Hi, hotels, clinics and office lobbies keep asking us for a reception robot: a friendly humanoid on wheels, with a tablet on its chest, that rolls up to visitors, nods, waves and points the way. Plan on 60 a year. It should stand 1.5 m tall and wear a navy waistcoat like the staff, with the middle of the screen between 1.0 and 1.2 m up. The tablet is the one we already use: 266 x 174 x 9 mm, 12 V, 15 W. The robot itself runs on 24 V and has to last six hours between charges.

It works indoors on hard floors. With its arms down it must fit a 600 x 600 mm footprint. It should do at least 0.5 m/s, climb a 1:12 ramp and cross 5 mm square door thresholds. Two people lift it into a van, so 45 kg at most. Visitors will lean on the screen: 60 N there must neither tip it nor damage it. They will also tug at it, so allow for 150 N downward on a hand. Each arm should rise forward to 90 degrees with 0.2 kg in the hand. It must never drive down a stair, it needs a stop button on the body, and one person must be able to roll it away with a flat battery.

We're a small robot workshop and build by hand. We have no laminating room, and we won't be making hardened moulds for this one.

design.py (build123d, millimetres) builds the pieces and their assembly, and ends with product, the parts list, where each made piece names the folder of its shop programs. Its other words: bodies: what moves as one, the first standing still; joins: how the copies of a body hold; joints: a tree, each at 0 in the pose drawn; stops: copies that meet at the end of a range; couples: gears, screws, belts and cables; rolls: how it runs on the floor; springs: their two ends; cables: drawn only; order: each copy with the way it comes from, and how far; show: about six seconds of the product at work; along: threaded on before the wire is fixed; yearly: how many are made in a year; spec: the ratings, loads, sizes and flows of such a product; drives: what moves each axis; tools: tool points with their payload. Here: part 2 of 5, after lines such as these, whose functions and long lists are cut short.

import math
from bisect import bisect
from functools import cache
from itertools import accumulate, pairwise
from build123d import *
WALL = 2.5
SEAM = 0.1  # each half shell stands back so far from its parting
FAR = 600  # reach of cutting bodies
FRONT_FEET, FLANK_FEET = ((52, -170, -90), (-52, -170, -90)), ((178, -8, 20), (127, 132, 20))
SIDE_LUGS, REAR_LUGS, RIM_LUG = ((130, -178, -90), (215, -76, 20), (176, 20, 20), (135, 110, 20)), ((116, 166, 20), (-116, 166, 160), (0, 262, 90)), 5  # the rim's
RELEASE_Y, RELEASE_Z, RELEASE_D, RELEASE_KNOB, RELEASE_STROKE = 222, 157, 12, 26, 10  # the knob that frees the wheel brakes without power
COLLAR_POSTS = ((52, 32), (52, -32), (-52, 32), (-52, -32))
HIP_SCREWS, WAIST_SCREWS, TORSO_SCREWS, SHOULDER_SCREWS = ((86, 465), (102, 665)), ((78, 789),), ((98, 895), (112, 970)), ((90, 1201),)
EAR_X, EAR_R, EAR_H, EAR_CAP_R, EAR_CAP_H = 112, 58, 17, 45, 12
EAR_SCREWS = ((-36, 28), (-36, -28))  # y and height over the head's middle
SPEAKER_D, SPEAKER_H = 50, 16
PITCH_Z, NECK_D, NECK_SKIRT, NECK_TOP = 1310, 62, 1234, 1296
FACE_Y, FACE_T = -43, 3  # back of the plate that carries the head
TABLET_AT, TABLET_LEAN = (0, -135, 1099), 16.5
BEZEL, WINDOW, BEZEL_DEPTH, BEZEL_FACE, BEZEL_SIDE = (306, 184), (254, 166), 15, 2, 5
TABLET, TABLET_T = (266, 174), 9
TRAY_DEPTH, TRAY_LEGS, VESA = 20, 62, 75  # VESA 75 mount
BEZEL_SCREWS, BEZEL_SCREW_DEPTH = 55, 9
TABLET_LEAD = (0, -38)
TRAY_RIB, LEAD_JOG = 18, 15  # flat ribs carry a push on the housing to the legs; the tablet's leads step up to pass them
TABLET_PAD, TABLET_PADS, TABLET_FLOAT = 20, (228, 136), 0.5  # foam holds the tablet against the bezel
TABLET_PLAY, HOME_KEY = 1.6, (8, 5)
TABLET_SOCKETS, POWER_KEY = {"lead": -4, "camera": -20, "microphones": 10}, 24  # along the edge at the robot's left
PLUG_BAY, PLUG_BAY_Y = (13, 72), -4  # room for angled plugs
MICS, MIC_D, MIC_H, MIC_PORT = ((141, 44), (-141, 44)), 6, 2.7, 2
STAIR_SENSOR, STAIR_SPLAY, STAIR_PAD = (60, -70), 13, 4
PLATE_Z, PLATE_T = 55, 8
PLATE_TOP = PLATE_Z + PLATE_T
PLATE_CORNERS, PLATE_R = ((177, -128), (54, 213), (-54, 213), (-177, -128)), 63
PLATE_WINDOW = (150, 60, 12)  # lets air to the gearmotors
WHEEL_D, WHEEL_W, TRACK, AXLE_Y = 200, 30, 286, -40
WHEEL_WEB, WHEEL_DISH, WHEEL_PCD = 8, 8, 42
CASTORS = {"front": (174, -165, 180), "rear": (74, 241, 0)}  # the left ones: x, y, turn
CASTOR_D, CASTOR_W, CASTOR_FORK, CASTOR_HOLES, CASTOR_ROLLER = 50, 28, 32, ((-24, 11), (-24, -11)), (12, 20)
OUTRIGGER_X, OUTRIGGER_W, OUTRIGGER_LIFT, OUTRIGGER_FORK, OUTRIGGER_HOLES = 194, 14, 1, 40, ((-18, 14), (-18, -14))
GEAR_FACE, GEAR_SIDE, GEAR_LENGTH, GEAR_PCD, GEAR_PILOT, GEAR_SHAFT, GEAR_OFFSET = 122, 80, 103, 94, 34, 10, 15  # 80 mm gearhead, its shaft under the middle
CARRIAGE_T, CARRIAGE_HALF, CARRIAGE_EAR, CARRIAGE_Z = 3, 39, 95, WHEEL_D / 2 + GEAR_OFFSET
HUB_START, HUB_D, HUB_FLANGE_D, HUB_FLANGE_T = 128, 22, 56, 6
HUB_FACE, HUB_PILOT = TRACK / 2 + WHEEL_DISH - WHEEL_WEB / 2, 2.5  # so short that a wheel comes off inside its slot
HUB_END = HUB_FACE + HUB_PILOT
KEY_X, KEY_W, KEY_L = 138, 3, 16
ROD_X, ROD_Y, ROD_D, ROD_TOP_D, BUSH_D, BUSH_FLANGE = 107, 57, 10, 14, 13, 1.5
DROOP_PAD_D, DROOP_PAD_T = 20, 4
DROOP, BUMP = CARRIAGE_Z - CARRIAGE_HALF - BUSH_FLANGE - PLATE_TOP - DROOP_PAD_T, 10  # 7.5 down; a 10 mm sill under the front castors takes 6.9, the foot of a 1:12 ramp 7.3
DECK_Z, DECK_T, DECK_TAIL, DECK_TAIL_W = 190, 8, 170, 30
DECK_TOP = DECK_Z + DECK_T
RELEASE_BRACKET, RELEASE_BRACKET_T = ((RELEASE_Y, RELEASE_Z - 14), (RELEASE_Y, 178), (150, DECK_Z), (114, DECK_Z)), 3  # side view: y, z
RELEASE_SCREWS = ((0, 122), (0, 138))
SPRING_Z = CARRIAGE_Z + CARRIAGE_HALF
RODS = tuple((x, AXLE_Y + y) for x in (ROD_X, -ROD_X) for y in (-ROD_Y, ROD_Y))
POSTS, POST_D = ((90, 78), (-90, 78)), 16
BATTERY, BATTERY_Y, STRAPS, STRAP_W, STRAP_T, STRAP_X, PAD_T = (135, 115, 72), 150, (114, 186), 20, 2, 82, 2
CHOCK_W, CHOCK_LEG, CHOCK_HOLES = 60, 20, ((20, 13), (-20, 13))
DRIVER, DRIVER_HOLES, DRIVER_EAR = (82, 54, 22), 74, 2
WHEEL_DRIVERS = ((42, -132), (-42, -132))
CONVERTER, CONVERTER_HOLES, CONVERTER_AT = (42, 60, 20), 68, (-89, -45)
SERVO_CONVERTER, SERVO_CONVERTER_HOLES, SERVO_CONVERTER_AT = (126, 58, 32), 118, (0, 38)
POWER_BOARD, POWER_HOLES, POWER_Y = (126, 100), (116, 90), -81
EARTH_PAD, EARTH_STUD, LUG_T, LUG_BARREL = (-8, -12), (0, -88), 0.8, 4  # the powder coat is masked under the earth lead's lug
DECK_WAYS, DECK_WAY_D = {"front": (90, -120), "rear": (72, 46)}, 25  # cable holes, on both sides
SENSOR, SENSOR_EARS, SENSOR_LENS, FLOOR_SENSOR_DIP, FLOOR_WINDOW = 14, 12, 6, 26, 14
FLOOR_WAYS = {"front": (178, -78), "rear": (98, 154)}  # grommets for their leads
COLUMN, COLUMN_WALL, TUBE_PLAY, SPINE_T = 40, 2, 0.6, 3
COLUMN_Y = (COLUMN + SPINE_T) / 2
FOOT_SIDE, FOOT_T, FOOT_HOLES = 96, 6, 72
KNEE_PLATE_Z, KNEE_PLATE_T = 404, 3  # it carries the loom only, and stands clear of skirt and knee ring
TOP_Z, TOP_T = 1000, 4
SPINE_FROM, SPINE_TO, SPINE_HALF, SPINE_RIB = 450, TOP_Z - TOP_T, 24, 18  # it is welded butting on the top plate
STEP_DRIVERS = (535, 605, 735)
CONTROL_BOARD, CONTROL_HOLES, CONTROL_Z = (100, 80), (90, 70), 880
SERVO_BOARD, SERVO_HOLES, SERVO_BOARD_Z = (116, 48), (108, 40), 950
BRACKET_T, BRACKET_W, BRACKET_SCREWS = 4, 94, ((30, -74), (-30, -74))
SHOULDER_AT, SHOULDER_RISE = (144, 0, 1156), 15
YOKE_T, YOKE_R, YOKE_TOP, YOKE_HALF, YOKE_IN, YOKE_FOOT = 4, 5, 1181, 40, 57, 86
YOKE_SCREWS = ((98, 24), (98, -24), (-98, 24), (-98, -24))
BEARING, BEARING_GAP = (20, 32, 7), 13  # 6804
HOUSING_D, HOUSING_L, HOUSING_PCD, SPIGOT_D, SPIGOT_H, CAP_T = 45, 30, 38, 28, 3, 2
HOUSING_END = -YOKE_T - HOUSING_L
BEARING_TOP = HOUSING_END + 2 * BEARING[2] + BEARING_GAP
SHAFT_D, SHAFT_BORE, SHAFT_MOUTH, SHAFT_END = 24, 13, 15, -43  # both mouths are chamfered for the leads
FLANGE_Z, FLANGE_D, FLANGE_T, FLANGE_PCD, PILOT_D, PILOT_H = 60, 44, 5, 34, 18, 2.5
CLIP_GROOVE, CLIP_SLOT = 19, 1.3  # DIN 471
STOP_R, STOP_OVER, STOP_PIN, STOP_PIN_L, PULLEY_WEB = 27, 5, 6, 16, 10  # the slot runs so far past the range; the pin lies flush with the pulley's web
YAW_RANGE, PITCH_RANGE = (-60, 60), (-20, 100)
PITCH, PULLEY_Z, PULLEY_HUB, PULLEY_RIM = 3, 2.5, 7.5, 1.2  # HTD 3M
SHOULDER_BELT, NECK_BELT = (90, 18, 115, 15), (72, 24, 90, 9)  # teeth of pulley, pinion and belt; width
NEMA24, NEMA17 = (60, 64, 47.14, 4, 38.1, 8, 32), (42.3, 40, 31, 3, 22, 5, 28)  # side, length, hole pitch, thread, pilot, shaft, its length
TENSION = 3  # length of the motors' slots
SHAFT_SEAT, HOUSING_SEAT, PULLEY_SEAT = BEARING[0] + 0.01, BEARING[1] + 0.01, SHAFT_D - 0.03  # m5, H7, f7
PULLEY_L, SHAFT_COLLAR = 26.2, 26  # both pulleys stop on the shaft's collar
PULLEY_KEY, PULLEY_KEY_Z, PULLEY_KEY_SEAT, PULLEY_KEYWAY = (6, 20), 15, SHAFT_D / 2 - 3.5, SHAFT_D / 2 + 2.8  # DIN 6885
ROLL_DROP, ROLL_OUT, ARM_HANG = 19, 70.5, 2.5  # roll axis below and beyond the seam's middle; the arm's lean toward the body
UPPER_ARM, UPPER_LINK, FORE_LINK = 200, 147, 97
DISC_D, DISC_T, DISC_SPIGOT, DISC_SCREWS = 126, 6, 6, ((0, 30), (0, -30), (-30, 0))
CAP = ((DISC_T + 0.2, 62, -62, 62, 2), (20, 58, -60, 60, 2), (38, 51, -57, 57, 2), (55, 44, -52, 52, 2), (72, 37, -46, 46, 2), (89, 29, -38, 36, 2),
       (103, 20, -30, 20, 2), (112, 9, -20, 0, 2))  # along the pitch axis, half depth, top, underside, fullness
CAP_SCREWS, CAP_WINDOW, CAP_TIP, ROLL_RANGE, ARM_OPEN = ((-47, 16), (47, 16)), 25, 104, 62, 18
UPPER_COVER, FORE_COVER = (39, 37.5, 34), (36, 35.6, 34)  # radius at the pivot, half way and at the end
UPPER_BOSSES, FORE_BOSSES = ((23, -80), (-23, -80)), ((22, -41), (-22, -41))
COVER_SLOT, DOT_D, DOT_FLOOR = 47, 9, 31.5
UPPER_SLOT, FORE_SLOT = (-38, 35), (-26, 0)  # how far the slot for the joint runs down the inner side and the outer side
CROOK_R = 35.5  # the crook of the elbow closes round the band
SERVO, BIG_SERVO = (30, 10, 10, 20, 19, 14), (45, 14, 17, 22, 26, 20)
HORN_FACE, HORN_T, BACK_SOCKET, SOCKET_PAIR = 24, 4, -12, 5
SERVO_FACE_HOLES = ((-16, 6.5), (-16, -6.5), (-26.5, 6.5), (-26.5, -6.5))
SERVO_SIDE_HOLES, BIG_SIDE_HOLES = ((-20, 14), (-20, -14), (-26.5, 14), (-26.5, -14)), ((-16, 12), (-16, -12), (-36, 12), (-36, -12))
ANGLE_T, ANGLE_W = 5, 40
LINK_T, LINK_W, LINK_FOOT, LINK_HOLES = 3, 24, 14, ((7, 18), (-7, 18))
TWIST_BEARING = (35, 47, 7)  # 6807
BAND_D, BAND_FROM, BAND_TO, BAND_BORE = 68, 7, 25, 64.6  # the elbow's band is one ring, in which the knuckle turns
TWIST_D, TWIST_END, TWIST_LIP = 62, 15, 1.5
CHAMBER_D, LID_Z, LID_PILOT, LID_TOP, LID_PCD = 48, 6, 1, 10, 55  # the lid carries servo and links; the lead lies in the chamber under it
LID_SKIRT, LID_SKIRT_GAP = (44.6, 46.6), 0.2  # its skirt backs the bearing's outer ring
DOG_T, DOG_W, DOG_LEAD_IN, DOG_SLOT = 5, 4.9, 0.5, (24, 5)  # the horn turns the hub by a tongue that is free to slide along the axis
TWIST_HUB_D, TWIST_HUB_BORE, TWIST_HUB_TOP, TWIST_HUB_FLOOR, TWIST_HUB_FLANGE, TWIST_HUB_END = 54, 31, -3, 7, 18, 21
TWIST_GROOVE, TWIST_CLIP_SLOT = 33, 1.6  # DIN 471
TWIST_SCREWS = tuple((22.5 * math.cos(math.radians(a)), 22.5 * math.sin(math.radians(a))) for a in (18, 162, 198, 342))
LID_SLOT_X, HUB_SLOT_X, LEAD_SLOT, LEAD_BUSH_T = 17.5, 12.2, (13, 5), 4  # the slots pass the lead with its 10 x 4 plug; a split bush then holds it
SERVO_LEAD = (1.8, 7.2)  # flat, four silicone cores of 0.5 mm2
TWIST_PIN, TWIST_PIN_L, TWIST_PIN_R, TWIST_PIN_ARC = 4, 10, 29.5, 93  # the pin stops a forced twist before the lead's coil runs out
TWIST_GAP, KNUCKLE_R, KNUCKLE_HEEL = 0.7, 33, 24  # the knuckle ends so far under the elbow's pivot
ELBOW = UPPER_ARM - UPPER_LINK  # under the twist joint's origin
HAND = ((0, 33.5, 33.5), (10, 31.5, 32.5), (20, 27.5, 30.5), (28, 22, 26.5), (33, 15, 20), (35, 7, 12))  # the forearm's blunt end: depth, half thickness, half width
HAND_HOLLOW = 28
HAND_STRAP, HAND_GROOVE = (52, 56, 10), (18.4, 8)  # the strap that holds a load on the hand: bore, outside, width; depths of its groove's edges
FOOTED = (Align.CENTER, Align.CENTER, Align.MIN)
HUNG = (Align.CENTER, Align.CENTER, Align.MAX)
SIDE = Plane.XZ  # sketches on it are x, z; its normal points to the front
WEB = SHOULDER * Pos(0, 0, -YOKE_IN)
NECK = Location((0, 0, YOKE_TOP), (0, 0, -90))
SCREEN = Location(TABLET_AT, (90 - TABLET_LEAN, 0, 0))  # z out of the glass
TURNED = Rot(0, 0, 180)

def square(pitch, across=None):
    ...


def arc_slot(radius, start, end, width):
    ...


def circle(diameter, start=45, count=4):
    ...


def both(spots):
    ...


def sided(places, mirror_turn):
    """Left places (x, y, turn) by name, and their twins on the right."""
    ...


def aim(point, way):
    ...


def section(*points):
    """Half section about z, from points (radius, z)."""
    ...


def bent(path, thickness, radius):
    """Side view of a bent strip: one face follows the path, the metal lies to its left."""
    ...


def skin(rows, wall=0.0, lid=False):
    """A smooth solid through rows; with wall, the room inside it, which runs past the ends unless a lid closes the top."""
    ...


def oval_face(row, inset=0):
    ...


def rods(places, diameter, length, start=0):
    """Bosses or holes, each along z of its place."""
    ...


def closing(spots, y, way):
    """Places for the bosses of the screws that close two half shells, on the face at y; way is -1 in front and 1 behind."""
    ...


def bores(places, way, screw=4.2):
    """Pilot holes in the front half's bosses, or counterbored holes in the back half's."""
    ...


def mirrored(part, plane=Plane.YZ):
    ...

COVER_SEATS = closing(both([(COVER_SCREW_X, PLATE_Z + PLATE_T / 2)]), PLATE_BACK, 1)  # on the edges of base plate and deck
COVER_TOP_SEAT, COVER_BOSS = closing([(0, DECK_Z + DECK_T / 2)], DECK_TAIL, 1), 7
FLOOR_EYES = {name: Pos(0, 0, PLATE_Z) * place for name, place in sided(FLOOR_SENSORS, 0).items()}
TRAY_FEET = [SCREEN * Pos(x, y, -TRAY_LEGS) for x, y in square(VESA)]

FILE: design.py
def make_ear_ring():
    seat = EAR_H - 2
    with BuildPart() as ring:
        with BuildSketch(SIDE):
            with BuildLine():
                ThreePointArc((EAR_R, 0), (EAR_R - 3.5, 9.5), (EAR_CAP_R + 2, EAR_H))
                Polyline((EAR_CAP_R + 2, EAR_H), (EAR_CAP_R + 0.2, EAR_H), (EAR_CAP_R + 0.2, seat), (SPEAKER_D / 2 + 0.2, seat), (SPEAKER_D / 2 + 0.2, seat - 2),
                         (SPEAKER_D / 2 - 2, seat - 2), (SPEAKER_D / 2 - 2, seat - 4), (EAR_R - 9, seat - 4), (EAR_R - 3, 0), (EAR_R, 0))
            make_face()
        revolve(axis=Axis.Z)
        add(rods([Pos(*spot) for spot in EAR_SCREWS], 8, seat - 3))
        add(rods([Pos(*spot) for spot in EAR_SCREWS], 2.3, 9), mode=Mode.SUBTRACT)
    return ring.part


def dome(radius, height):
    """A domed cap on a short skirt."""
    with BuildPart() as cap:
        with BuildSketch(SIDE):
            with BuildLine():
                TangentArc((0, height + 2), (radius, 2), tangent=(1, 0))
                TangentArc((0, height), (radius - 3, 1), tangent=(1, 0))
                Polyline((radius, 2), (radius, 0), (radius - 3, 0), (radius - 3, 1))
                Line((0, height), (0, height + 2))
            make_face()
        revolve(axis=Axis.Z)
    return cap.part


def make_ear_cap():
    with BuildPart() as cap:
        add(dome(EAR_CAP_R, EAR_CAP_H))
        with PolarLocations(8, 6), Locations((0, 0, 0)):  # sound holes
            Cylinder(1, 3 * EAR_CAP_H, mode=Mode.SUBTRACT)
        with PolarLocations(16, 12):
            Cylinder(1, 3 * EAR_CAP_H, mode=Mode.SUBTRACT)
    return cap.part


NECK_FOOT = YOKE_TOP + FLANGE_Z
NOD = Location(Plane(origin=(0, 0, PITCH_Z), x_dir=(0, 0, 1), z_dir=(1, 0, 0)))  # the pitch servo hangs under its axis
NOD_SCREWS = [aim((z, SERVO[2] + 4, PITCH_Z + x), (0, 1, 0)) for x, z in SERVO_SIDE_HOLES]


def make_neck():
    r = NECK_D / 2
    with BuildPart() as neck:
        revolve(section((PILOT_D / 2 + 0.15, NECK_FOOT), (r - 3, NECK_FOOT), (r - 3, NECK_SKIRT), (r, NECK_SKIRT), (r, NECK_TOP), (r - 3, NECK_TOP),
                        (r - 3, NECK_FOOT + 5), (PILOT_D / 2 + 0.15, NECK_FOOT + 5)), Axis.Z)
        with BuildSketch(Plane.XY.offset(NECK_FOOT + 5)):  # lugs for the pitch servo, solid back to the wall
            with Locations(*both([(17, SERVO[2] + r / 2)])):
                Rectangle(20, r)
            Circle(r - 1, mode=Mode.INTERSECT)
        extrude(amount=NECK_TOP - NECK_FOOT - 5)
        with Locations(*both([(HORN_FACE - 1 + r, 0, NECK_TOP)])):  # room for the head's links
            Box(2 * r, 2 * r, 22, mode=Mode.SUBTRACT)
        add(rods([Pos(x, y, NECK_FOOT) for x, y in circle(FLANGE_PCD, 0)], 4.5, 5) + rods(NOD_SCREWS, 2.9, 4, -4) + rods(NOD_SCREWS, 5.4, r), mode=Mode.SUBTRACT)
    return neck.part


# ================================================================ tablet housing
BEZEL_HOLES = [aim((way * (BEZEL[0] / 2 - WALL), y, -BEZEL_SCREW_DEPTH), (way, 0, 0)) for way in (1, -1) for y in (BEZEL_SCREWS, -BEZEL_SCREWS)]
TRAY = (BEZEL[0] - 2 * BEZEL_SIDE - 0.4, BEZEL[1] - 4.4)
TABLET_MID = -BEZEL_FACE - TABLET_T / 2
KEY_HOLE = [aim((TABLET[0] / 2, POWER_KEY, TABLET_MID), (1, 0, 0))]  # a pin reaches the tablet's power key
STAIR_EYES = {name: Pos(0, 0, -TRAY_DEPTH - STAIR_PAD) * place for name, place in sided({"stair": (*STAIR_SENSOR, STAIR_SPLAY)}, 0).items()}
SENSOR_HOLES, SENSOR_BASE = both([(SENSOR_EARS, 0)]), (2 * SENSOR_EARS + 7, SENSOR, 2)
STAIR_SCREWS = [place * Pos(spot) for place in STAIR_EYES.values() for spot in SENSOR_HOLES]


def make_bezel():
    with BuildPart() as bezel:
        with BuildSketch():
            RectangleRounded(*BEZEL, 4)
        extrude(amount=-BEZEL_DEPTH)
        fillet(bezel.edges().group_by(Axis.Z)[-1], 1.5)
        with BuildSketch(Plane.XY.offset(-BEZEL_FACE)):
            RectangleRounded(TRAY[0] + 0.4, TRAY[1] + 0.4, 2)
        extrude(amount=-BEZEL_DEPTH, mode=Mode.SUBTRACT)
        with BuildSketch():
            RectangleRounded(*WINDOW, 2)
        extrude(amount=-BEZEL_FACE, mode=Mode.SUBTRACT)
        add(rods(BEZEL_HOLES, 3.3, 3, -3) + rods(BEZEL_HOLES, 6.2, 3), mode=Mode.SUBTRACT)
        add(rods(KEY_HOLE, 3, 30) + rods([Pos(x, y, -BEZEL_FACE) for x, y in MICS], MIC_PORT, BEZEL_FACE), mode=Mode.SUBTRACT)
    return bezel.part


def make_tray():
    legs = [Pos(x, y, -TRAY_LEGS) for x, y in square(VESA)]
    with BuildPart() as tray:
        with BuildSketch(Plane.XY.offset(-BEZEL_FACE)):
            RectangleRounded(*TRAY, 2)
        extrude(amount=BEZEL_FACE - TRAY_DEPTH)
        chamfer(tray.edges().group_by(Axis.Z)[0], TRAY_DEPTH - BEZEL_DEPTH - 3.5)
        with BuildSketch(Plane.XY.offset(-BEZEL_FACE)):
            RectangleRounded(TABLET[0] + TABLET_PLAY, TABLET[1] + TABLET_PLAY, 4)
        extrude(amount=-TABLET_T - TABLET_FLOAT, mode=Mode.SUBTRACT)
        with BuildSketch(Plane.XY.offset(WALL - TRAY_DEPTH)):
            RectangleRounded(TABLET[0] - 10, TABLET[1] - 10, 4)
            with Locations((TABLET[0] / 2, PLUG_BAY_Y)):
                RectangleRounded(2 * PLUG_BAY[0], PLUG_BAY[1], 3)
            with Locations(*[(x - math.copysign(8, x), y) for x, y in MICS]):  # ways for the microphones' leads
                Rectangle(16, 3)
        extrude(amount=TRAY_DEPTH, mode=Mode.SUBTRACT)
        with BuildSketch(Plane.XY.offset(WALL - TRAY_DEPTH)):  # two ribs outward from each leg, and the pads' seats
            Rectangle(TABLET_PADS[0], VESA + TRAY_RIB)
            Rectangle(VESA + TRAY_RIB, TABLET[1])
            Rectangle(TABLET[0], VESA - TRAY_RIB, mode=Mode.SUBTRACT)
            Rectangle(VESA - TRAY_RIB, TABLET[1], mode=Mode.SUBTRACT)
            with Locations(*square(*TABLET_PADS)):
                Rectangle(TABLET_PAD + 2, TABLET_PAD + 2)
        extrude(amount=TRAY_DEPTH - WALL - BEZEL_FACE - TABLET_T - PAD_T)
        add(rods(legs, 13, TRAY_LEGS - TRAY_DEPTH))
        with BuildSketch(*[Plane(place) for place in STAIR_EYES.values()]):
            RectangleRounded(*SENSOR_BASE)
        extrude(amount=STAIR_PAD)
        add(rods(STAIR_SCREWS, 2.3, STAIR_PAD + WALL), mode=Mode.SUBTRACT)
        add(rods(legs, 4.5, 4) + rods(legs, 8.4, TRAY_LEGS, 4) + rods([Pos(*TABLET_LEAD, -TRAY_DEPTH)], 18, WALL), mode=Mode.SUBTRACT)
        add(rods(BEZEL_HOLES, 2.3, 12, -12) + rods(KEY_HOLE, 3, 30) + rods([Pos(x, y, -BEZEL_FACE - MIC_H) for x, y in MICS], MIC_D + 0.2, MIC_H), mode=Mode.SUBTRACT)
    return tray.part


# ================================================================ shoulder caps, arm covers, hands
# The shoulder's frame has z along the pitch axis and x down; an arm's has z up the limb and x outward
ROLL = Pos(ROLL_DROP, 0, ROLL_OUT) * Rot(0, SHOULDER_RISE + ARM_HANG - 90, 0)


def make_shoulder_disc():
    r = DISC_D / 2
    with BuildPart() as disc:
        revolve(section((FLANGE_D / 2 + 0.4, 0), (r - 1, 0), (r, 1), (r, DISC_T), (r - 6, DISC_T), (r - 7.5, DISC_T + DISC_SPIGOT), (r - 10, DISC_T + DISC_SPIGOT),
                        (r - 10, FLANGE_Z - YOKE_IN), (FLANGE_D / 2 + 0.4, FLANGE_Z - YOKE_IN)), Axis.Z)
        with BuildSketch(SIDE):  # lugs that the cap's halves close on
            for x, z in CAP_SCREWS:
                with Locations((x, (z + 6) / 2)):
                    SlotCenterToCenter(z - 6, 9, rotation=90)
        extrude(amount=2, both=True)
        add(rods(closing(CAP_SCREWS, -2, 1), 3.3, 4) + rods([Pos(*spot) for spot in DISC_SCREWS], 3.4, DISC_T), mode=Mode.SUBTRACT)
    return disc.part


def cap_shell(bosses=()):
    r = UPPER_COVER[0] + 1.2
    ends = [ROLL * Rot(0, -angle, 0) for angle in (-1, ROLL_RANGE + 1)]
    room = skin(CAP, WALL, True).rotate(Axis.Z, -90)
    with BuildPart() as cap:
        add(skin(CAP), rotation=(0, 0, -90))
        add(room.cut(*bosses) if bosses else room, mode=Mode.SUBTRACT)
        with BuildSketch(SIDE):  # the notch that the arm swings in
            with Locations((ROLL_DROP, ROLL_OUT)):
                Circle(CAP_WINDOW)
            corners = [ends[0] * Pos(-r, 0, -24), ends[0] * Pos(-r, 0, -120), ends[1] * Pos(r, 0, -120), ends[1] * Pos(r, 0, -8)]
            Polygon(*[(c.position.X, c.position.Z) for c in corners], align=None)
            make_hull()
        extrude(amount=FAR, both=True, mode=Mode.SUBTRACT)
        with Locations(ROLL * Rot(90, 0, 0)):
            Sphere(r, rotation=(0, 0, -90), mode=Mode.SUBTRACT)
    return cap.part


def cap_half(way):
    places = closing(CAP_SCREWS, 2 * way, way)
    with BuildPart() as cap:
        add(cap_shell(rods(places, 7.4 if way < 0 else 8, FAR)))
        split(bisect_by=SIDE.offset(-way * SEAM), keep=Keep.TOP if way < 0 else Keep.BOTTOM)
        split(bisect_by=Plane.XY.offset(CAP_TIP), keep=Keep.BOTTOM)
        add(bores(places, way, 2.9), mode=Mode.SUBTRACT)
    return cap.part


def make_cap_tip():
    """The end cover over the joint of the cap's halves."""
    with BuildPart() as tip:
        add(cap_shell())
        split(bisect_by=Plane.XY.offset(CAP_TIP))
    return tip.part


@cache
def make_left_cap_front():
    return cap_half(-1)


@cache
def make_left_cap_back():
    return cap_half(1)


def make_right_cap_front():
    return mirrored(make_left_cap_front(), SIDE)


def make_right_cap_back():
    return mirrored(make_left_cap_back(), SIDE)


def limb_form(radii, length, wall):
    top, middle, low = (r - wall for r in radii)
    with BuildPart() as form:
        with BuildSketch(SIDE):
            with BuildLine():
                CenterArc((0, 0), top, 0, 90)
                Spline((top, 0), (middle, -length / 2), (low, -length), tangents=((0, -1), (-0.05, -1)))
                Polyline((low, -length), (0, -length), (0, top))
            make_face()
        revolve(axis=Axis.Z)
    return form.part.solid().rotate(Axis.Z, 180)


@cache
def limb_cover(radii, length, bosses, notch, way):
    """Half of an arm cover, round its pivot."""
    places, dot = closing(bosses, 0, way), closing([(0, 0)], way * (HORN_FACE + LINK_T), way)
    with BuildPart() as cover:
        add(limb_form(radii, length, 0))
        add(limb_form(radii, length, WALL).cut(*rods(places, 7.4 if way < 0 else 9, FAR), *rods(dot, DOT_D - 0.2, 3), *rods(dot, DOT_D + 4, FAR, 3)), mode=Mode.SUBTRACT)
        split(bisect_by=SIDE.offset(-way * SEAM), keep=Keep.TOP if way < 0 else Keep.BOTTOM)
        with BuildSketch(SIDE) as slot:
            Polygon((-60, notch[0]), (0, notch[0]), (0, notch[1]), (60, notch[1]), (60, 60), (-60, 60), align=None)
        extrude(slot.sketch, amount=COVER_SLOT / 2, both=True, mode=Mode.SUBTRACT)
        add(bores(places, way, 2.9) + rods(dot, 4.5, 6) + rods(dot, DOT_D, 20, DOT_FLOOR - HORN_FACE - LINK_T), mode=Mode.SUBTRACT)
    return cover.part


def upper_cover(way):
    return limb_cover(UPPER_COVER, UPPER_LINK + BAND_FROM - SEAM, UPPER_BOSSES, UPPER_SLOT, way)


def fore_cover(way):
    """It runs on over the wrist's housing."""
    with BuildPart() as cover:
        add(limb_cover(FORE_COVER, FORE_LINK + TWIST_END, FORE_BOSSES, FORE_SLOT, way))
        with BuildSketch(Plane.YZ):
            Circle(CROOK_R)
            Rectangle(COVER_SLOT, 3 * CROOK_R, mode=Mode.INTERSECT)
        extrude(amount=-FAR, mode=Mode.SUBTRACT)
    return cover.part


def make_left_upper_front():
    return upper_cover(-1)


def make_left_upper_back():
    return upper_cover(1)


def make_right_upper_front():
    return mirrored(upper_cover(-1), SIDE)


def make_right_upper_back():
    return mirrored(upper_cover(1), SIDE)


def make_left_fore_front():
    return fore_cover(-1)


def make_left_fore_back():
    return fore_cover(1)


def make_right_fore_front():
    return mirrored(fore_cover(-1), SIDE)


def make_right_fore_back():
    return mirrored(fore_cover(1), SIDE)


# Pieces of a twist joint share its frame: z = 0 lies UPPER_LINK or FORE_LINK under the limb's pivot
SOCKET_TOP, SOCKET_R = -TWIST_END - TWIST_GAP, TWIST_HUB_D / 2 + 0.15
HUB_SCREWS = [Pos(x, y, -TWIST_HUB_END) for x, y in TWIST_SCREWS]
ELBOW_SCREWS = [aim((-SERVO[2] - 4, z, -ELBOW - x), (-1, 0, 0)) for x, z in SERVO_SIDE_HOLES]


def make_knuckle():
    """It carries the arm's skin on between the forearm's cheeks: round on the outer side, where the forearm slides over it, and straight on the inner."""
    r, neck, shoulder, heel = KNUCKLE_R, BAND_BORE / 2 - 0.5, -BAND_TO - TWIST_GAP, -ELBOW - KNUCKLE_HEEL
    toe = math.sqrt(r * r - KNUCKLE_HEEL ** 2)
    with BuildPart() as knuckle:
        revolve(section((0, -TWIST_HUB_END), (SOCKET_R, -TWIST_HUB_END), (SOCKET_R, SOCKET_TOP), (neck, SOCKET_TOP), (neck, shoulder), (r, shoulder), (r, -ELBOW), (0, -ELBOW)), Axis.Z)
        revolve(section((0, -ELBOW), (r, -ELBOW), (r, heel + 2), (r - 2, heel), (0, heel)).rotate(Axis.Z, 90), Axis.Z, 180)
        with BuildSketch(Plane.YZ.rotated((0, 0, 180))):
            with BuildLine():
                RadiusArc((r, -ELBOW), (toe, heel), r)
                Polyline((toe, heel), (0, heel), (0, -ELBOW), (r, -ELBOW))
            make_face()
        revolve(axis=Axis.Z, revolution_arc=180)
        with Locations(*[(0, way * (HORN_FACE - 1 + r), -BAND_TO) for way in (1, -1)]):  # flats for the forearm's cheeks
            Box(2 * r, 2 * r, 2 * ELBOW, align=HUNG, mode=Mode.SUBTRACT)
        Box(2 * SERVO[2], 2 * SERVO[3] + 0.6, 4 * ELBOW, mode=Mode.SUBTRACT)
        with Locations((0, 0, SERVO[1] + 1 - ELBOW)):  # way in for horn and idler
            Box(2 * SERVO[2], 2 * r, 2 * ELBOW, align=HUNG, mode=Mode.SUBTRACT)
        with Locations((SERVO[2], 0, 0)):  # way for the leads, and play for the servo
            Box(12, 8, 4 * ELBOW, mode=Mode.SUBTRACT)
            Box(0.8, 2 * SERVO[3] + 0.6, 4 * ELBOW, mode=Mode.SUBTRACT)
        with BuildSketch(Plane.XY.offset(-TWIST_HUB_END)):  # groove for the stop pin
            SlotArc(Edge.make_circle(TWIST_PIN_R - 0.2, start_angle=-TWIST_PIN_ARC, end_angle=TWIST_PIN_ARC), TWIST_PIN + 1.2)
        extrude(amount=TWIST_HUB_END, mode=Mode.SUBTRACT)
        add(rods(HUB_SCREWS, 2.3, 9, -9) + rods(ELBOW_SCREWS, 2.9, 4, -4) + rods(ELBOW_SCREWS, 5.2, r), mode=Mode.SUBTRACT)
    return knuckle.part


def make_hand():
    """The blunt end of the forearm's taper, flatter toward the palm; the wrist turns it."""
    with BuildPart() as hand:
        for depth, half_x, half_y in HAND:
            with BuildSketch(Plane.XY.offset(SOCKET_TOP - depth)):
                add(oval_face((half_x, -half_y, half_y, 2)))
        loft()
        with Locations((0, 0, SOCKET_TOP)):
            Cylinder(SOCKET_R, TWIST_HUB_END + SOCKET_TOP, align=HUNG, mode=Mode.SUBTRACT)
            Cylinder(TWIST_HUB_BORE / 2, HAND_HOLLOW, align=HUNG, mode=Mode.SUBTRACT)
        r, low, high = HAND_STRAP[0] / 2, SOCKET_TOP - HAND_GROOVE[0], SOCKET_TOP - HAND_GROOVE[1]
        revolve(section((r, low), (r + 12, low), (r + 12, high), (r, high)), Axis.Z, mode=Mode.SUBTRACT)
        add(rods(HUB_SCREWS, 2.3, 9, -9), mode=Mode.SUBTRACT)
    return hand.part


# ================================================================ chassis
def holes(spots, diameter):
    with BuildSketch() as sketch:
        with Locations(*spots):
            Circle(diameter / 2)
    return sketch.sketch


def around(centres, pattern):
    return [(x + u, y + v) for x, y in centres for u, v in pattern]


def placed(places, pattern):
    return [tuple((place * Pos(spot)).position)[:2] for place in places for spot in pattern]


SKIRT_FEET = [(x, y) for x, y, _ in (*FRONT_FEET, *both(FLANK_FEET))]
RIM_SCREWS = {piece: [(sign * x, y) for x, y, _ in lugs] for piece, sign, lugs in (("Left rim", 1, SIDE_LUGS), ("Right rim", -1, SIDE_LUGS), ("Rear rim", 1, REAR_LUGS))}
OUTRIGGER_SCREWS = both(around([(OUTRIGGER_X, AXLE_Y)], OUTRIGGER_HOLES))
CASTOR_PLACES = sided(CASTORS, 180)
CASTOR_SCREWS, FLOOR_SENSOR_SCREWS = placed(CASTOR_PLACES.values(), CASTOR_HOLES), placed(FLOOR_EYES.values(), SENSOR_HOLES)
STRAP_SCREWS = both([(STRAP_X, y) for y in STRAPS])
DRIVER_PAIR, SERVO_CONVERTER_PAIR = both([(DRIVER_HOLES / 2, 0)]), both([(SERVO_CONVERTER_HOLES / 2, 0)])
SONAR_WAY, GROMMET = (0, -174), 14
PLATE_GROMMETS = [SONAR_WAY, *both(FLOOR_WAYS.values())]
CHOCKS = [Pos(0, BATTERY_Y) * turn * Pos(0, BATTERY[1] / 2 + 0.5) for turn in (Location(), TURNED)]
CHOCK_SCREWS = placed(CHOCKS, CHOCK_HOLES)
PLATE_TAPPED = {4: [*CASTOR_SCREWS, *OUTRIGGER_SCREWS, *sum(RIM_SCREWS.values(), []), *STRAP_SCREWS, *CHOCK_SCREWS, EARTH_STUD],
                3: around(WHEEL_DRIVERS, DRIVER_PAIR) + around([SERVO_CONVERTER_AT], SERVO_CONVERTER_PAIR) + FLOOR_SENSOR_SCREWS}
EDGE_THREAD, EDGE_HOLE = 11, 14  # M4, for the service cover


def edge_holes(places):
    return rods(places, 4, EDGE_THREAD, -EDGE_THREAD) + rods(places, 3.3, EDGE_HOLE, -EDGE_HOLE)

def make_base_plate():
    with BuildPart() as plate:
        with BuildSketch() as outline:
            Polygon(*PLATE_CORNERS, align=None)
            offset(amount=PLATE_R)
            with Locations(*both([(TRACK / 2, AXLE_Y)])):
                RectangleRounded(WHEEL_W + 6, WHEEL_D, 14, mode=Mode.SUBTRACT)
            with Locations((0, AXLE_Y)):
                RectangleRounded(*PLATE_WINDOW, mode=Mode.SUBTRACT)
            add([holes([*RODS, *POSTS], 6.6), holes(SKIRT_FEET, 4.8), holes(PLATE_GROMMETS, GROMMET)], mode=Mode.SUBTRACT)
            add([holes(spots, d) for d, spots in PLATE_TAPPED.items()], mode=Mode.SUBTRACT)
        extrude(outline.sketch, amount=PLATE_T, dir=(0, 0, 1))
        add(edge_holes([Pos(0, 0, -PLATE_Z) * seat for seat in COVER_SEATS]), mode=Mode.SUBTRACT)
    return plate.part


ROD_LENGTH, ROD_STEP, ROD_THREAD = DECK_Z - PLATE_TOP, SPRING_Z + BUSH_FLANGE + BUMP - PLATE_TOP, 16
ROD_PROFILE = ((ROD_D / 2 - 0.53, 0), (ROD_D / 2 - 0.03, 0.5), (ROD_D / 2 - 0.03, ROD_STEP), (ROD_TOP_D / 2, ROD_STEP), (ROD_TOP_D / 2, ROD_LENGTH - 0.5), (ROD_TOP_D / 2 - 0.5, ROD_LENGTH))
POST_PROFILE = ((POST_D / 2 - 0.5, 0), (POST_D / 2, 0.5), (POST_D / 2, ROD_LENGTH - 0.5), (POST_D / 2 - 0.5, ROD_LENGTH))


def pillar(profile):
    """Tapped M6 at both ends."""
    with BuildPart() as part:
        revolve(section((0, 0), *profile, (0, ROD_LENGTH)), Axis.Z)
        for z, way in ((0, 1), (ROD_LENGTH, -1)):
            revolve(section(*[(r, z + way * h) for r, h in ((0, 0), (3, 0), (3, ROD_THREAD), (2.5, ROD_THREAD), (2.5, ROD_THREAD + 3), (0, ROD_THREAD + 4.5))]), Axis.Z, mode=Mode.SUBTRACT)
    return part.part


def make_guide_rod():
    return pillar(ROD_PROFILE)


def make_deck_post():
    return pillar(POST_PROFILE)


def make_droop_pad():
    """The carriage lands on it when its wheel hangs free."""
    with BuildPart() as pad:
        with BuildSketch():
            Circle(DROOP_PAD_D / 2)
            Circle(ROD_D / 2 + 0.2, mode=Mode.SUBTRACT)
        extrude(amount=DROOP_PAD_T)
    return pad.part


CARRIAGE_BORES = [(ROD_X, y) for y in (ROD_Y, -ROD_Y)]


def make_carriage():
    """Its origin is on the motor's axis, in the robot's middle."""
    face = GEAR_FACE + CARRIAGE_T
    web = Plane.YZ.offset(GEAR_FACE)
    side = bent([(CARRIAGE_EAR, -CARRIAGE_HALF), (face, -CARRIAGE_HALF), (face, CARRIAGE_HALF), (CARRIAGE_EAR, CARRIAGE_HALF)], CARRIAGE_T, CARRIAGE_T)
    with BuildPart() as carriage:
        for y in (ROD_Y, -ROD_Y):
            extrude(Pos(0, y) * SIDE.location * side, amount=12, both=True)
        with BuildSketch(web):
            Rectangle(GEAR_SIDE + 2, GEAR_SIDE)
            Rectangle(2 * ROD_Y, 2 * (CARRIAGE_HALF - 8))
            add([holes([(0, -GEAR_OFFSET)], GEAR_PILOT + 0.3), holes(circle(GEAR_PCD), 5.5)], mode=Mode.SUBTRACT)
        extrude(amount=CARRIAGE_T)
        extrude(holes(CARRIAGE_BORES, BUSH_D), amount=CARRIAGE_HALF, both=True, mode=Mode.SUBTRACT)
    return carriage.part


HUB_PROFILE = ((HUB_D / 2 - 0.5, HUB_START), (HUB_D / 2, HUB_START + 0.5), (HUB_D / 2, HUB_FACE - HUB_FLANGE_T), (HUB_FLANGE_D / 2, HUB_FACE - HUB_FLANGE_T),
               (HUB_FLANGE_D / 2, HUB_FACE), (HUB_D / 2, HUB_FACE), (HUB_D / 2, HUB_END - 0.5), (HUB_D / 2 - 0.5, HUB_END))
KEYWAY = GEAR_SHAFT / 2 + 1.4  # DIN 6885


def make_wheel_hub():
    with BuildPart() as hub:
        revolve(section((GEAR_SHAFT / 2, HUB_START), *HUB_PROFILE, (GEAR_SHAFT / 2, HUB_END)), Axis.Z)
        with BuildSketch():
            Rectangle(KEYWAY, KEY_W, align=(Align.MIN, Align.CENTER))
            add(holes(circle(WHEEL_PCD), 5))
        extrude(amount=HUB_END, mode=Mode.SUBTRACT)
    return hub.part


STRAP_RISE = BATTERY[2] + PAD_T


def make_battery_strap():
    x = BATTERY[0] / 2 + 0.5
    path = [(-STRAP_X - 7, 0), (-x, 0), (-x, STRAP_RISE), (x, STRAP_RISE), (x, 0), (STRAP_X + 7, 0)]
    with BuildPart() as strap:
        extrude(SIDE.location * bent(path, STRAP_T, STRAP_T), amount=STRAP_W / 2, both=True)
        extrude(holes(both([(STRAP_X, 0)]), 5), amount=STRAP_T, mode=Mode.SUBTRACT)
    return strap.part


def make_battery_chock():
    """With its plugs out and the rear chock off, the pack slides out through the service cover's opening."""
    with BuildPart() as chock:
        extrude(Plane.YZ.location * bent([(0, CHOCK_LEG), (0, 0), (CHOCK_LEG, 0)], STRAP_T, STRAP_T), amount=CHOCK_W / 2, both=True)
        extrude(holes(CHOCK_HOLES, 5), amount=STRAP_T, mode=Mode.SUBTRACT)
    return chock.part


PAD_L, PAD_FREE = 110, 3


def make_battery_pad():
    """Drawn before the strap squeezes it."""
    with BuildPart() as pad:
        Box(PAD_L, STRAP_W, PAD_FREE, align=HUNG)
    return pad.part


def make_tablet_pad():
    """Drawn before the tablet squeezes it."""
    with BuildPart() as pad:
        Box(TABLET_PAD, TABLET_PAD, PAD_FREE, align=FOOTED)
    return pad.part


COLUMN_BOLTS = around([(0, COLUMN_Y)], square(FOOT_HOLES))
POWER_POSTS = around([(0, POWER_Y)], square(*POWER_HOLES))
CONVERTER_PAIR = [(0, CONVERTER_HOLES / 2), (0, -CONVERTER_HOLES / 2)]
DECK_TAPPED = {3: POWER_POSTS + around([CONVERTER_AT], CONVERTER_PAIR), 4: RELEASE_SCREWS}
DECK_GROMMETS, COLUMN_NUT_HOLE = both(DECK_WAYS.values()), 10.5


def make_deck():
    right = [(121, -141), (121, 30), (104, 92), (DECK_TAIL_W / 2, 92), (DECK_TAIL_W / 2, DECK_TAIL)]
    with BuildPart() as deck:
        with BuildSketch() as outline:
            Polygon(*right, *[(-x, y) for x, y in right[::-1]], align=None)
            fillet(outline.vertices(), 8)
            add([holes([*RODS, *POSTS], 6.6), holes(COLUMN_BOLTS, COLUMN_NUT_HOLE), holes(DECK_GROMMETS, DECK_WAY_D), holes([(0, POWER_Y)], 70)], mode=Mode.SUBTRACT)
            add([holes(spots, d) for d, spots in DECK_TAPPED.items()], mode=Mode.SUBTRACT)
        extrude(amount=DECK_T)
        add(edge_holes([Pos(0, 0, -DECK_Z) * seat for seat in COVER_TOP_SEAT]), mode=Mode.SUBTRACT)
    return deck.part


RELEASE = Plane(origin=(0, RELEASE_Y, RELEASE_Z), x_dir=(1, 0, 0), z_dir=(0, 1, 0)).location


def make_release_bracket():
    """It hangs under the deck's tail, clear of the battery's way out, and takes the pull on the knob."""
    with BuildPart() as bracket:
        extrude(Plane.YZ.location * bent(RELEASE_BRACKET, RELEASE_BRACKET_T, RELEASE_BRACKET_T), amount=DECK_TAIL_W / 2, both=True)
        add(rods([RELEASE], RELEASE_D + 0.3, RELEASE_BRACKET_T, -RELEASE_BRACKET_T), mode=Mode.SUBTRACT)
        add(rods([Pos(x, y, DECK_Z) for x, y in RELEASE_SCREWS], 4.5, RELEASE_BRACKET_T, -RELEASE_BRACKET_T), mode=Mode.SUBTRACT)
    return bracket.part


# ================================================================ column: one MIG weldment
COLUMN_FROM, COLUMN_TO = DECK_TOP + FOOT_T, TOP_Z - TOP_T


def make_column():
    with BuildPart() as tube:
        with BuildSketch():
            RectangleRounded(COLUMN, COLUMN, 2 * COLUMN_WALL)
            RectangleRounded(COLUMN - 2 * COLUMN_WALL, COLUMN - 2 * COLUMN_WALL, COLUMN_WALL, mode=Mode.SUBTRACT)
        extrude(amount=COLUMN_TO - COLUMN_FROM)
    return tube.part


def make_column_foot():
    with BuildPart() as foot:
        with BuildSketch():
            RectangleRounded(FOOT_SIDE, FOOT_SIDE, 8)
            add([holes(square(FOOT_HOLES), 9), holes([(0, 0)], 24)], mode=Mode.SUBTRACT)
        extrude(amount=FOOT_T)
    return foot.part


KNEE_WAY, KNEE_SLOT, KNEE_EDGE = (0, -28), (96, 26), 8


def make_knee_plate():
    """It passes down through the knee ring."""
    with BuildPart() as plate:
        with BuildSketch():
            with Locations(KNEE_WAY):
                SlotOverall(*(size + 2 * KNEE_EDGE for size in KNEE_SLOT))
            with Locations((0, COLUMN_Y - KNEE_EDGE)):
                RectangleRounded(COLUMN + 3 * KNEE_EDGE, COLUMN + 5 * KNEE_EDGE, KNEE_EDGE)
            with Locations((0, COLUMN_Y + TUBE_PLAY / 2)):  # the tube lies against the front edge
                RectangleRounded(COLUMN + TUBE_PLAY, COLUMN + TUBE_PLAY, 2 * COLUMN_WALL, mode=Mode.SUBTRACT)
            with Locations(KNEE_WAY):
                SlotOverall(*KNEE_SLOT, mode=Mode.SUBTRACT)
        extrude(amount=KNEE_PLATE_T)
    return plate.part


SPINE = SIDE.offset(SPINE_T / 2)  # its front face
SPINE_SCREWS = both([*HIP_SCREWS, *WAIST_SCREWS, *TORSO_SCREWS])
CONTROL_POSTS = around([(0, CONTROL_Z)], square(*CONTROL_HOLES))
SERVO_POSTS = around([(0, SERVO_BOARD_Z)], square(*SERVO_HOLES))
SPINE_TAPPED = {3: CONTROL_POSTS + SERVO_POSTS + around([(0, z) for z in STEP_DRIVERS], DRIVER_PAIR)}


def make_spine():
    """Its sketch's y is the height above the floor."""
    with BuildPart() as spine:
        with BuildSketch() as outline:
            with Locations((0, (SPINE_FROM + SPINE_TO) / 2)):
                Rectangle(2 * SPINE_HALF, SPINE_TO - SPINE_FROM)
            for x, z in (*SPINE_SCREWS, *SPINE_TAPPED[3]):
                if x > 0:
                    with Locations((0, z)):
                        SlotCenterToCenter(2 * x, SPINE_RIB if (x, z) in SPINE_SCREWS else 12)
            add([holes(SPINE_SCREWS, 5), holes(SPINE_TAPPED[3], 3)], mode=Mode.SUBTRACT)
        extrude(amount=-SPINE_T)
    return spine.part


TOP_WAY, TOP_SLOT = (0, -36), (130, 36)


def make_top_plate():
    with BuildPart() as plate:
        with BuildSketch() as outline:
            Polygon((120, -44), (120, 44), (40, 56), (-40, 56), (-120, 44), (-120, -44), (-50, -92), (50, -92), align=None)
            fillet(outline.vertices(), 8)
            with Locations(TOP_WAY):
                SlotOverall(*TOP_SLOT, mode=Mode.SUBTRACT)
            add([holes(YOKE_SCREWS, 5.5), holes(BRACKET_SCREWS, 4.5), holes([(0, COLUMN_Y)], 24), holes(both([(58, 22)]), 36)], mode=Mode.SUBTRACT)
        extrude(amount=TOP_T)
    return plate.part


def make_tablet_bracket():
    face = Plane(SCREEN * Pos(0, 0, -TRAY_LEGS))
    top = face.from_local_coords((0, VESA / 2 + 10))
    heel = top.Y - (top.Z - TOP_Z) * math.tan(math.radians(TABLET_LEAN))
    with BuildPart() as bracket:
        extrude(Plane.YZ.location * bent([(top.Y, top.Z), (heel, TOP_Z), (-62, TOP_Z)], BRACKET_T, BRACKET_T), amount=BRACKET_W / 2, both=True)
        add(rods(TRAY_FEET, 4, BRACKET_T, -BRACKET_T) + rods([Pos(x, y, TOP_Z) for x, y in BRACKET_SCREWS], 4, BRACKET_T), mode=Mode.SUBTRACT)
        with BuildSketch(face):
            with Locations((0, -15)):
                SlotOverall(80, 40, rotation=90)
        extrude(amount=-BRACKET_T, mode=Mode.SUBTRACT)
    return bracket.part


# ================================================================ belt joints
def pitch_radius(teeth):
    return teeth * PITCH / (2 * math.pi)


def centres(belt):
    """Distance between the axes, and the angle of the belt's runs."""
    big, small = pitch_radius(belt[0]), pitch_radius(belt[1])
    distance = belt[2] * PITCH / 4
    for _ in range(40):
        angle = math.asin((big - small) / distance)
        distance += (belt[2] * PITCH - 2 * distance * math.cos(angle) - big * (math.pi + 2 * angle) - small * (math.pi - 2 * angle)) / 2
    return distance, angle


SHOULDER_MOTOR, NECK_MOTOR = centres(SHOULDER_BELT)[0], -centres(NECK_BELT)[0]


def joint_cutouts(motor_x, motor, reach, way=1):
    """Pilot and screws of a bearing housing, the stop pin's slot, and the slots in which the motor tightens the belt."""
    with BuildSketch() as cutouts:
        add([holes([(0, 0)], SPIGOT_D + 0.3), holes(circle(HOUSING_PCD), 3.4)])
        add(arc_slot(STOP_R, *sorted((way * (reach[0] - STOP_OVER), way * (reach[1] + STOP_OVER))), STOP_PIN + 1))
        with Locations((motor_x, 0)):
            SlotCenterToCenter(TENSION, motor[4] + 0.3)
            with Locations(*square(motor[2])):
                SlotCenterToCenter(TENSION, 1.1 * motor[3] + 0.1)
    return cutouts.sketch


def make_yoke():
    def web_x(z):
        return WEB.position.X + (WEB.position.Z - z) * math.tan(math.radians(SHOULDER_RISE))

    right = [(YOKE_FOOT, TOP_Z), (web_x(TOP_Z), TOP_Z), (web_x(YOKE_TOP), YOKE_TOP)]
    with BuildPart() as yoke:
        extrude(SIDE.location * bent(right + [(-x, z) for x, z in right[::-1]], YOKE_T, YOKE_R), amount=YOKE_HALF, both=True)
        with BuildSketch(Plane(NECK)):
            with Locations((NECK_MOTOR + 8, 0)):
                RectangleRounded(62, 52, 6)
        extrude(amount=-YOKE_T)
        extrude(NECK * joint_cutouts(NECK_MOTOR, NEMA17, YAW_RANGE), amount=YOKE_T, dir=(0, 0, -1), mode=Mode.SUBTRACT)
        for web, way in ((WEB, -1), (TURNED * WEB, 1)):
            extrude(web * joint_cutouts(SHOULDER_MOTOR, NEMA24, PITCH_RANGE, way), amount=YOKE_T, dir=-Plane(web).z_dir, mode=Mode.SUBTRACT)
        add(rods([Pos(x, y, YOKE_TOP - YOKE_T) for x, y in COLLAR_POSTS], 4.5, YOKE_T) + rods([Pos(x, y, TOP_Z) for x, y in YOKE_SCREWS], 6.4, YOKE_T), mode=Mode.SUBTRACT)
    return yoke.part


HOUSING_THREAD = 9
HOUSING_OUTSIDE = ((HOUSING_D / 2 - 0.5, HOUSING_END), (HOUSING_D / 2, HOUSING_END + 0.5), (HOUSING_D / 2, -YOKE_T), (SPIGOT_D / 2, -YOKE_T),
                   (SPIGOT_D / 2, SPIGOT_H - YOKE_T - 0.4), (SPIGOT_D / 2 - 0.4, SPIGOT_H - YOKE_T))
HOUSING_INSIDE = ((BEARING[1] / 2 + 0.4, HOUSING_END), (HOUSING_SEAT / 2, HOUSING_END + 0.4), (HOUSING_SEAT / 2, BEARING_TOP), (12.5, BEARING_TOP), (12.5, SPIGOT_H - YOKE_T))


def make_bearing_housing():
    with BuildPart() as housing:
        revolve(section(*HOUSING_OUTSIDE, *HOUSING_INSIDE[::-1]), Axis.Z)
        extrude(Pos(0, 0, HOUSING_END) * holes(circle(HOUSING_PCD), 2.5), amount=HOUSING_L, mode=Mode.SUBTRACT)
        for z, way in ((HOUSING_END, 1), (-YOKE_T, -1)):
            extrude(Pos(0, 0, z) * holes(circle(HOUSING_PCD), 3), amount=way * HOUSING_THREAD, mode=Mode.SUBTRACT)
    return housing.part


SPACER_D, SPACER_BORE = BEARING[1] - 0.2, 28


def make_bearing_spacer():
    with BuildPart() as spacer:
        Cylinder(SPACER_D / 2, BEARING_GAP, align=FOOTED)
        Hole(SPACER_BORE / 2)
    return spacer.part


INNER_SPACER_BORE, INNER_SPACER_D, INNER_SPACER_BAND = BEARING[0] + 0.1, 23.6, SPACER_BORE - 0.4
INNER_SPACER = ((INNER_SPACER_D / 2, 0), (INNER_SPACER_D / 2, 3), (INNER_SPACER_BAND / 2, 3), (INNER_SPACER_BAND / 2, BEARING_GAP - 3),
                (INNER_SPACER_D / 2, BEARING_GAP - 3), (INNER_SPACER_D / 2, BEARING_GAP))


def make_inner_spacer():
    """Backs the buried inner ring while a bolt through the shaft's bore draws the shaft in; its band keeps it centred till then."""
    with BuildPart() as spacer:
        revolve(section((INNER_SPACER_BORE / 2, 0), *INNER_SPACER, (INNER_SPACER_BORE / 2, BEARING_GAP)), Axis.Z)
    return spacer.part


def make_bearing_cap():
    with BuildPart() as cap:
        with BuildSketch():
            Circle(HOUSING_D / 2 + 0.5)
            add([holes([(0, 0)], 29.5), holes(circle(HOUSING_PCD), 3.4)], mode=Mode.SUBTRACT)
        extrude(amount=CAP_T)
    return cap.part


SHAFT_PROFILE = ((BEARING[0] / 2 - 0.6, SHAFT_END), (SHAFT_SEAT / 2, SHAFT_END + 0.6), (SHAFT_SEAT / 2, BEARING_TOP), (SHAFT_D / 2 - 0.3, BEARING_TOP), (PULLEY_SEAT / 2, BEARING_TOP + 0.3),
                 (PULLEY_SEAT / 2, PULLEY_Z + PULLEY_L), (SHAFT_COLLAR / 2, PULLEY_Z + PULLEY_L), (SHAFT_COLLAR / 2, FLANGE_Z - FLANGE_T), (FLANGE_D / 2, FLANGE_Z - FLANGE_T),
                 (FLANGE_D / 2, FLANGE_Z), (PILOT_D / 2, FLANGE_Z),
                 (PILOT_D / 2, FLANGE_Z + PILOT_H - 0.5), (PILOT_D / 2 - 0.5, FLANGE_Z + PILOT_H))
KEY_SEAT = Plane(origin=(PULLEY_KEY_SEAT, 0, PULLEY_KEY_Z), x_dir=(0, 0, 1), z_dir=(1, 0, 0))


def make_hollow_shaft():
    with BuildPart() as shaft:
        revolve(section((SHAFT_BORE / 2, SHAFT_END), *SHAFT_PROFILE, (SHAFT_BORE / 2, FLANGE_Z + PILOT_H)), Axis.Z)
        chamfer(shaft.edges().filter_by(GeomType.CIRCLE).group_by(SortBy.RADIUS)[0], (SHAFT_MOUTH - SHAFT_BORE) / 2)
        revolve(section((CLIP_GROOVE / 2, HOUSING_END), (SHAFT_D, HOUSING_END), (SHAFT_D, HOUSING_END - CLIP_SLOT), (CLIP_GROOVE / 2, HOUSING_END - CLIP_SLOT)), Axis.Z, mode=Mode.SUBTRACT)
        extrude(Pos(0, 0, FLANGE_Z) * holes(circle(FLANGE_PCD, 0), 4), amount=-FLANGE_T, mode=Mode.SUBTRACT)
        with BuildSketch(KEY_SEAT):
            SlotOverall(*PULLEY_KEY[::-1])
        extrude(amount=PULLEY_KEY[0], mode=Mode.SUBTRACT)
    return shaft.part


# ================================================================ arm and head frames
ANGLE_Z, ANGLE_X = FLANGE_Z - YOKE_IN, ROLL_DROP + BIG_SERVO[2] + ANGLE_T
ANGLE_SCREWS = [aim((ANGLE_X, z, ROLL_OUT + x), (1, 0, 0)) for x, z in BIG_SIDE_HOLES]


def make_shoulder_angle():
    with BuildPart() as angle:
        extrude(SIDE.location * bent([(0, ANGLE_Z), (ANGLE_X, ANGLE_Z), (ANGLE_X, ROLL_OUT - 10)], ANGLE_T, ANGLE_T), amount=ANGLE_W / 2, both=True)
        with BuildSketch(Plane.XY.offset(ANGLE_Z)):
            Circle(37)
            with Locations((20, 0)):
                Rectangle(40, 80, align=(Align.MIN, Align.CENTER), mode=Mode.SUBTRACT)
        extrude(amount=ANGLE_T)
        with BuildSketch():
            add([holes([(0, 0)], PILOT_D + 0.3), holes(circle(FLANGE_PCD, 0), 4.5), holes(DISC_SCREWS, 3)])
        extrude(amount=ANGLE_Z + ANGLE_T, mode=Mode.SUBTRACT)
        add(rods(ANGLE_SCREWS, 2.9, ANGLE_T, -ANGLE_T), mode=Mode.SUBTRACT)
    return angle.part


def link(length, servo):
    """One leg of a fork, on a servo's horn or idler; its foot lies length under the pivot."""
    outer = HORN_FACE + LINK_T
    with BuildPart() as leg:
        extrude(Plane.YZ.location * bent([(LINK_FOOT, -length), (outer, -length), (outer, 0)], LINK_T, LINK_T), amount=LINK_W / 2, both=True)
        with BuildSketch(SIDE.offset(-outer)):
            Circle(max(LINK_W / 2, servo[5] / 2 + 4))
        extrude(amount=LINK_T)
        with BuildSketch(SIDE.offset(-outer)):
            add([holes([(0, 0)], 4.5), holes(circle(servo[5]), 2.9)])
        extrude(amount=LINK_T, mode=Mode.SUBTRACT)
        extrude(Pos(0, 0, -length) * holes(LINK_HOLES, 3.4), amount=LINK_T, mode=Mode.SUBTRACT)
    return leg.part


def make_upper_link():
    return link(UPPER_LINK - LID_TOP, BIG_SERVO)


def make_fore_link():
    return link(FORE_LINK - LID_TOP, SERVO)


def make_head_link():
    return link(-FACE_Y, SERVO)


LINK_SCREWS = [*LINK_HOLES, *[(-x, -y) for x, y in LINK_HOLES]]
TWIST_SEAT, SERVO_SCREW_FLOOR, HORN_WAY = TWIST_LIP - TWIST_END, LID_TOP - 1.5, 21
TWIST_CLIP = TWIST_SEAT + TWIST_BEARING[2]  # the housing's lip and this circlip take a pull on the hand
TWIST_BORE, TWIST_JOURNAL = TWIST_BEARING[1] - 0.02, TWIST_BEARING[0] + 0.01  # N7, k5
WRIST_OUTSIDE = ((TWIST_D / 2 - 0.5, LID_Z), (TWIST_D / 2, LID_Z - 0.5), (TWIST_D / 2, 0.5 - TWIST_END), (TWIST_D / 2 - 0.5, -TWIST_END))
TWIST_OUTSIDE = (*WRIST_OUTSIDE[:2], (TWIST_D / 2, -BAND_FROM), (BAND_D / 2, -BAND_FROM), (BAND_D / 2, 0.5 - BAND_TO), (BAND_D / 2 - 0.5, -BAND_TO))
TWIST_INSIDE = ((CHAMBER_D / 2 + 0.4, LID_Z), (CHAMBER_D / 2, LID_Z - 0.4), (CHAMBER_D / 2, TWIST_CLIP + 1), (TWIST_BORE / 2, TWIST_CLIP), (TWIST_BORE / 2, TWIST_SEAT), (22, TWIST_SEAT), (22, -TWIST_END))
BAND_INSIDE = ((BAND_BORE / 2 + 0.4, -BAND_TO), (BAND_BORE / 2, 0.4 - BAND_TO), (BAND_BORE / 2, -TWIST_END))
TWIST_PIN_SEAT, TWIST_PIN_BORE, TWIST_PIN_HOLE = aim((TWIST_PIN_R, 0, -TWIST_END), (0, 0, -1)), TWIST_PIN - 0.03, 6.5  # an undersize reamer, for the press
LID_SCREWS, LID_THREAD, LID_HOLE = circle(LID_PCD), 8, 10.5


def lead_slot(x):
    with BuildSketch() as slot:
        with Locations((x, 0)):
            SlotOverall(*LEAD_SLOT, rotation=90)
    return slot.sketch


def make_lead_bush():
    """Slipped over the flat lead from its edge; drawn before its slot squeezes it."""
    with BuildPart() as bush:
        with BuildSketch():
            SlotOverall(*(size + 0.2 for size in LEAD_SLOT), rotation=90)
            SlotOverall(*SERVO_LEAD[::-1], rotation=90, mode=Mode.SUBTRACT)
            Rectangle(1, LEAD_SLOT[0], align=(Align.CENTER, Align.MIN), mode=Mode.SUBTRACT)
        extrude(amount=LEAD_BUSH_T)
    return bush.part


def housing(*outside):
    tops = [Pos(x, y, LID_Z) for x, y in LID_SCREWS]
    with BuildPart() as blank:
        revolve(section(*outside, *TWIST_INSIDE[::-1]), Axis.Z)
        add(rods(tops, 3, LID_THREAD, -LID_THREAD) + rods(tops, 2.5, LID_HOLE, -LID_HOLE), mode=Mode.SUBTRACT)
    return blank.part


def make_twist_housing():
    """Its rim is the elbow's band."""
    with BuildPart() as banded:
        add(housing(*TWIST_OUTSIDE, *BAND_INSIDE))
        add(rods([TWIST_PIN_SEAT], TWIST_PIN_BORE, TWIST_PIN_HOLE, -TWIST_PIN_HOLE), mode=Mode.SUBTRACT)
    return banded.part


def make_wrist_housing():
    return housing(*WRIST_OUTSIDE)


LID_UNDER, LID_SPIGOT, LID_END = LID_Z - LID_PILOT, CHAMBER_D - 0.05, TWIST_CLIP + LID_SKIRT_GAP
LID_OUTSIDE = ((LID_SKIRT[1] / 2, LID_END), (LID_SKIRT[1] / 2, LID_UNDER - 3), (LID_SPIGOT / 2, LID_UNDER - 1), (LID_SPIGOT / 2, LID_Z), (TWIST_D / 2, LID_Z),
               (TWIST_D / 2, LID_TOP - 0.5), (TWIST_D / 2 - 0.5, LID_TOP))
LID_INSIDE = ((LID_SKIRT[0] / 2, LID_END), (LID_SKIRT[0] / 2, LID_UNDER), (HORN_WAY / 2, LID_UNDER), (HORN_WAY / 2, LID_TOP))


def make_twist_lid():
    """It lifts off with its servo and dog, and the bearing stays. A setting ring in its bore centres the horn while the servo is screwed on."""
    with BuildPart() as lid:
        revolve(section(*LID_OUTSIDE, *LID_INSIDE[::-1]), Axis.Z)
        with BuildSketch():
            add([lead_slot(LID_SLOT_X), holes(LINK_SCREWS, 3), holes(SERVO_FACE_HOLES, 2.9), holes(LID_SCREWS, 3.4)])
        extrude(amount=LID_TOP, mode=Mode.SUBTRACT)
        extrude(holes(SERVO_FACE_HOLES, 5), amount=SERVO_SCREW_FLOOR, mode=Mode.SUBTRACT)
    return lid.part


TWIST_HORN = LID_TOP - HORN_T
DOG_D, DOG_UNDER = SERVO[4], TWIST_HORN - DOG_T


def make_twist_dog():
    """Its screws' heads stand 1.5 over the hub, so the bearing alone locates the hub and the servo carries torque only."""
    with BuildPart() as dog:
        with BuildSketch(Plane.XY.offset(-TWIST_HUB_FLOOR)):
            Circle(DOG_D / 2)
            add(holes(circle(SERVO[5]), 2.8), mode=Mode.SUBTRACT)
        extrude(amount=TWIST_HORN + TWIST_HUB_FLOOR)
        with Locations(*both([((DOG_W + DOG_D) / 2, 0, DOG_UNDER)])):
            Box(DOG_D, DOG_D, DOG_D, align=HUNG, mode=Mode.SUBTRACT)
        chamfer(dog.edges().group_by(Axis.Z)[0].filter_by(Axis.Y), DOG_LEAD_IN)
    return dog.part


TWIST_HUB_OUTSIDE = ((TWIST_HUB_D / 2 - 0.4, -TWIST_HUB_END), (TWIST_HUB_D / 2, 0.4 - TWIST_HUB_END), (TWIST_HUB_D / 2, -TWIST_HUB_FLANGE), (19, -TWIST_HUB_FLANGE), (19, TWIST_SEAT),
                     (TWIST_JOURNAL / 2, TWIST_SEAT), (TWIST_JOURNAL / 2, TWIST_HUB_TOP - 0.5), (TWIST_BEARING[0] / 2 - 0.5, TWIST_HUB_TOP))
TWIST_HUB_INSIDE = ((TWIST_HUB_BORE / 2, -TWIST_HUB_END), (TWIST_HUB_BORE / 2, -TWIST_HUB_FLOOR), (0, -TWIST_HUB_FLOOR), (0, TWIST_HUB_TOP))


def groove(diameter, low, high):
    return section((diameter / 2, low), (diameter / 2 + 2, low), (diameter / 2 + 2, high), (diameter / 2, high))


def make_twist_hub():
    with BuildPart() as hub:
        revolve(section(*TWIST_HUB_OUTSIDE, *TWIST_HUB_INSIDE[::-1]), Axis.Z)
        revolve(groove(TWIST_GROOVE, TWIST_CLIP, TWIST_CLIP + TWIST_CLIP_SLOT), Axis.Z, mode=Mode.SUBTRACT)
        with BuildSketch():
            SlotOverall(*DOG_SLOT, rotation=90)
            add([lead_slot(HUB_SLOT_X), holes(TWIST_SCREWS, 3.2)])
        extrude(amount=TWIST_HUB_END, both=True, mode=Mode.SUBTRACT)
    return hub.part
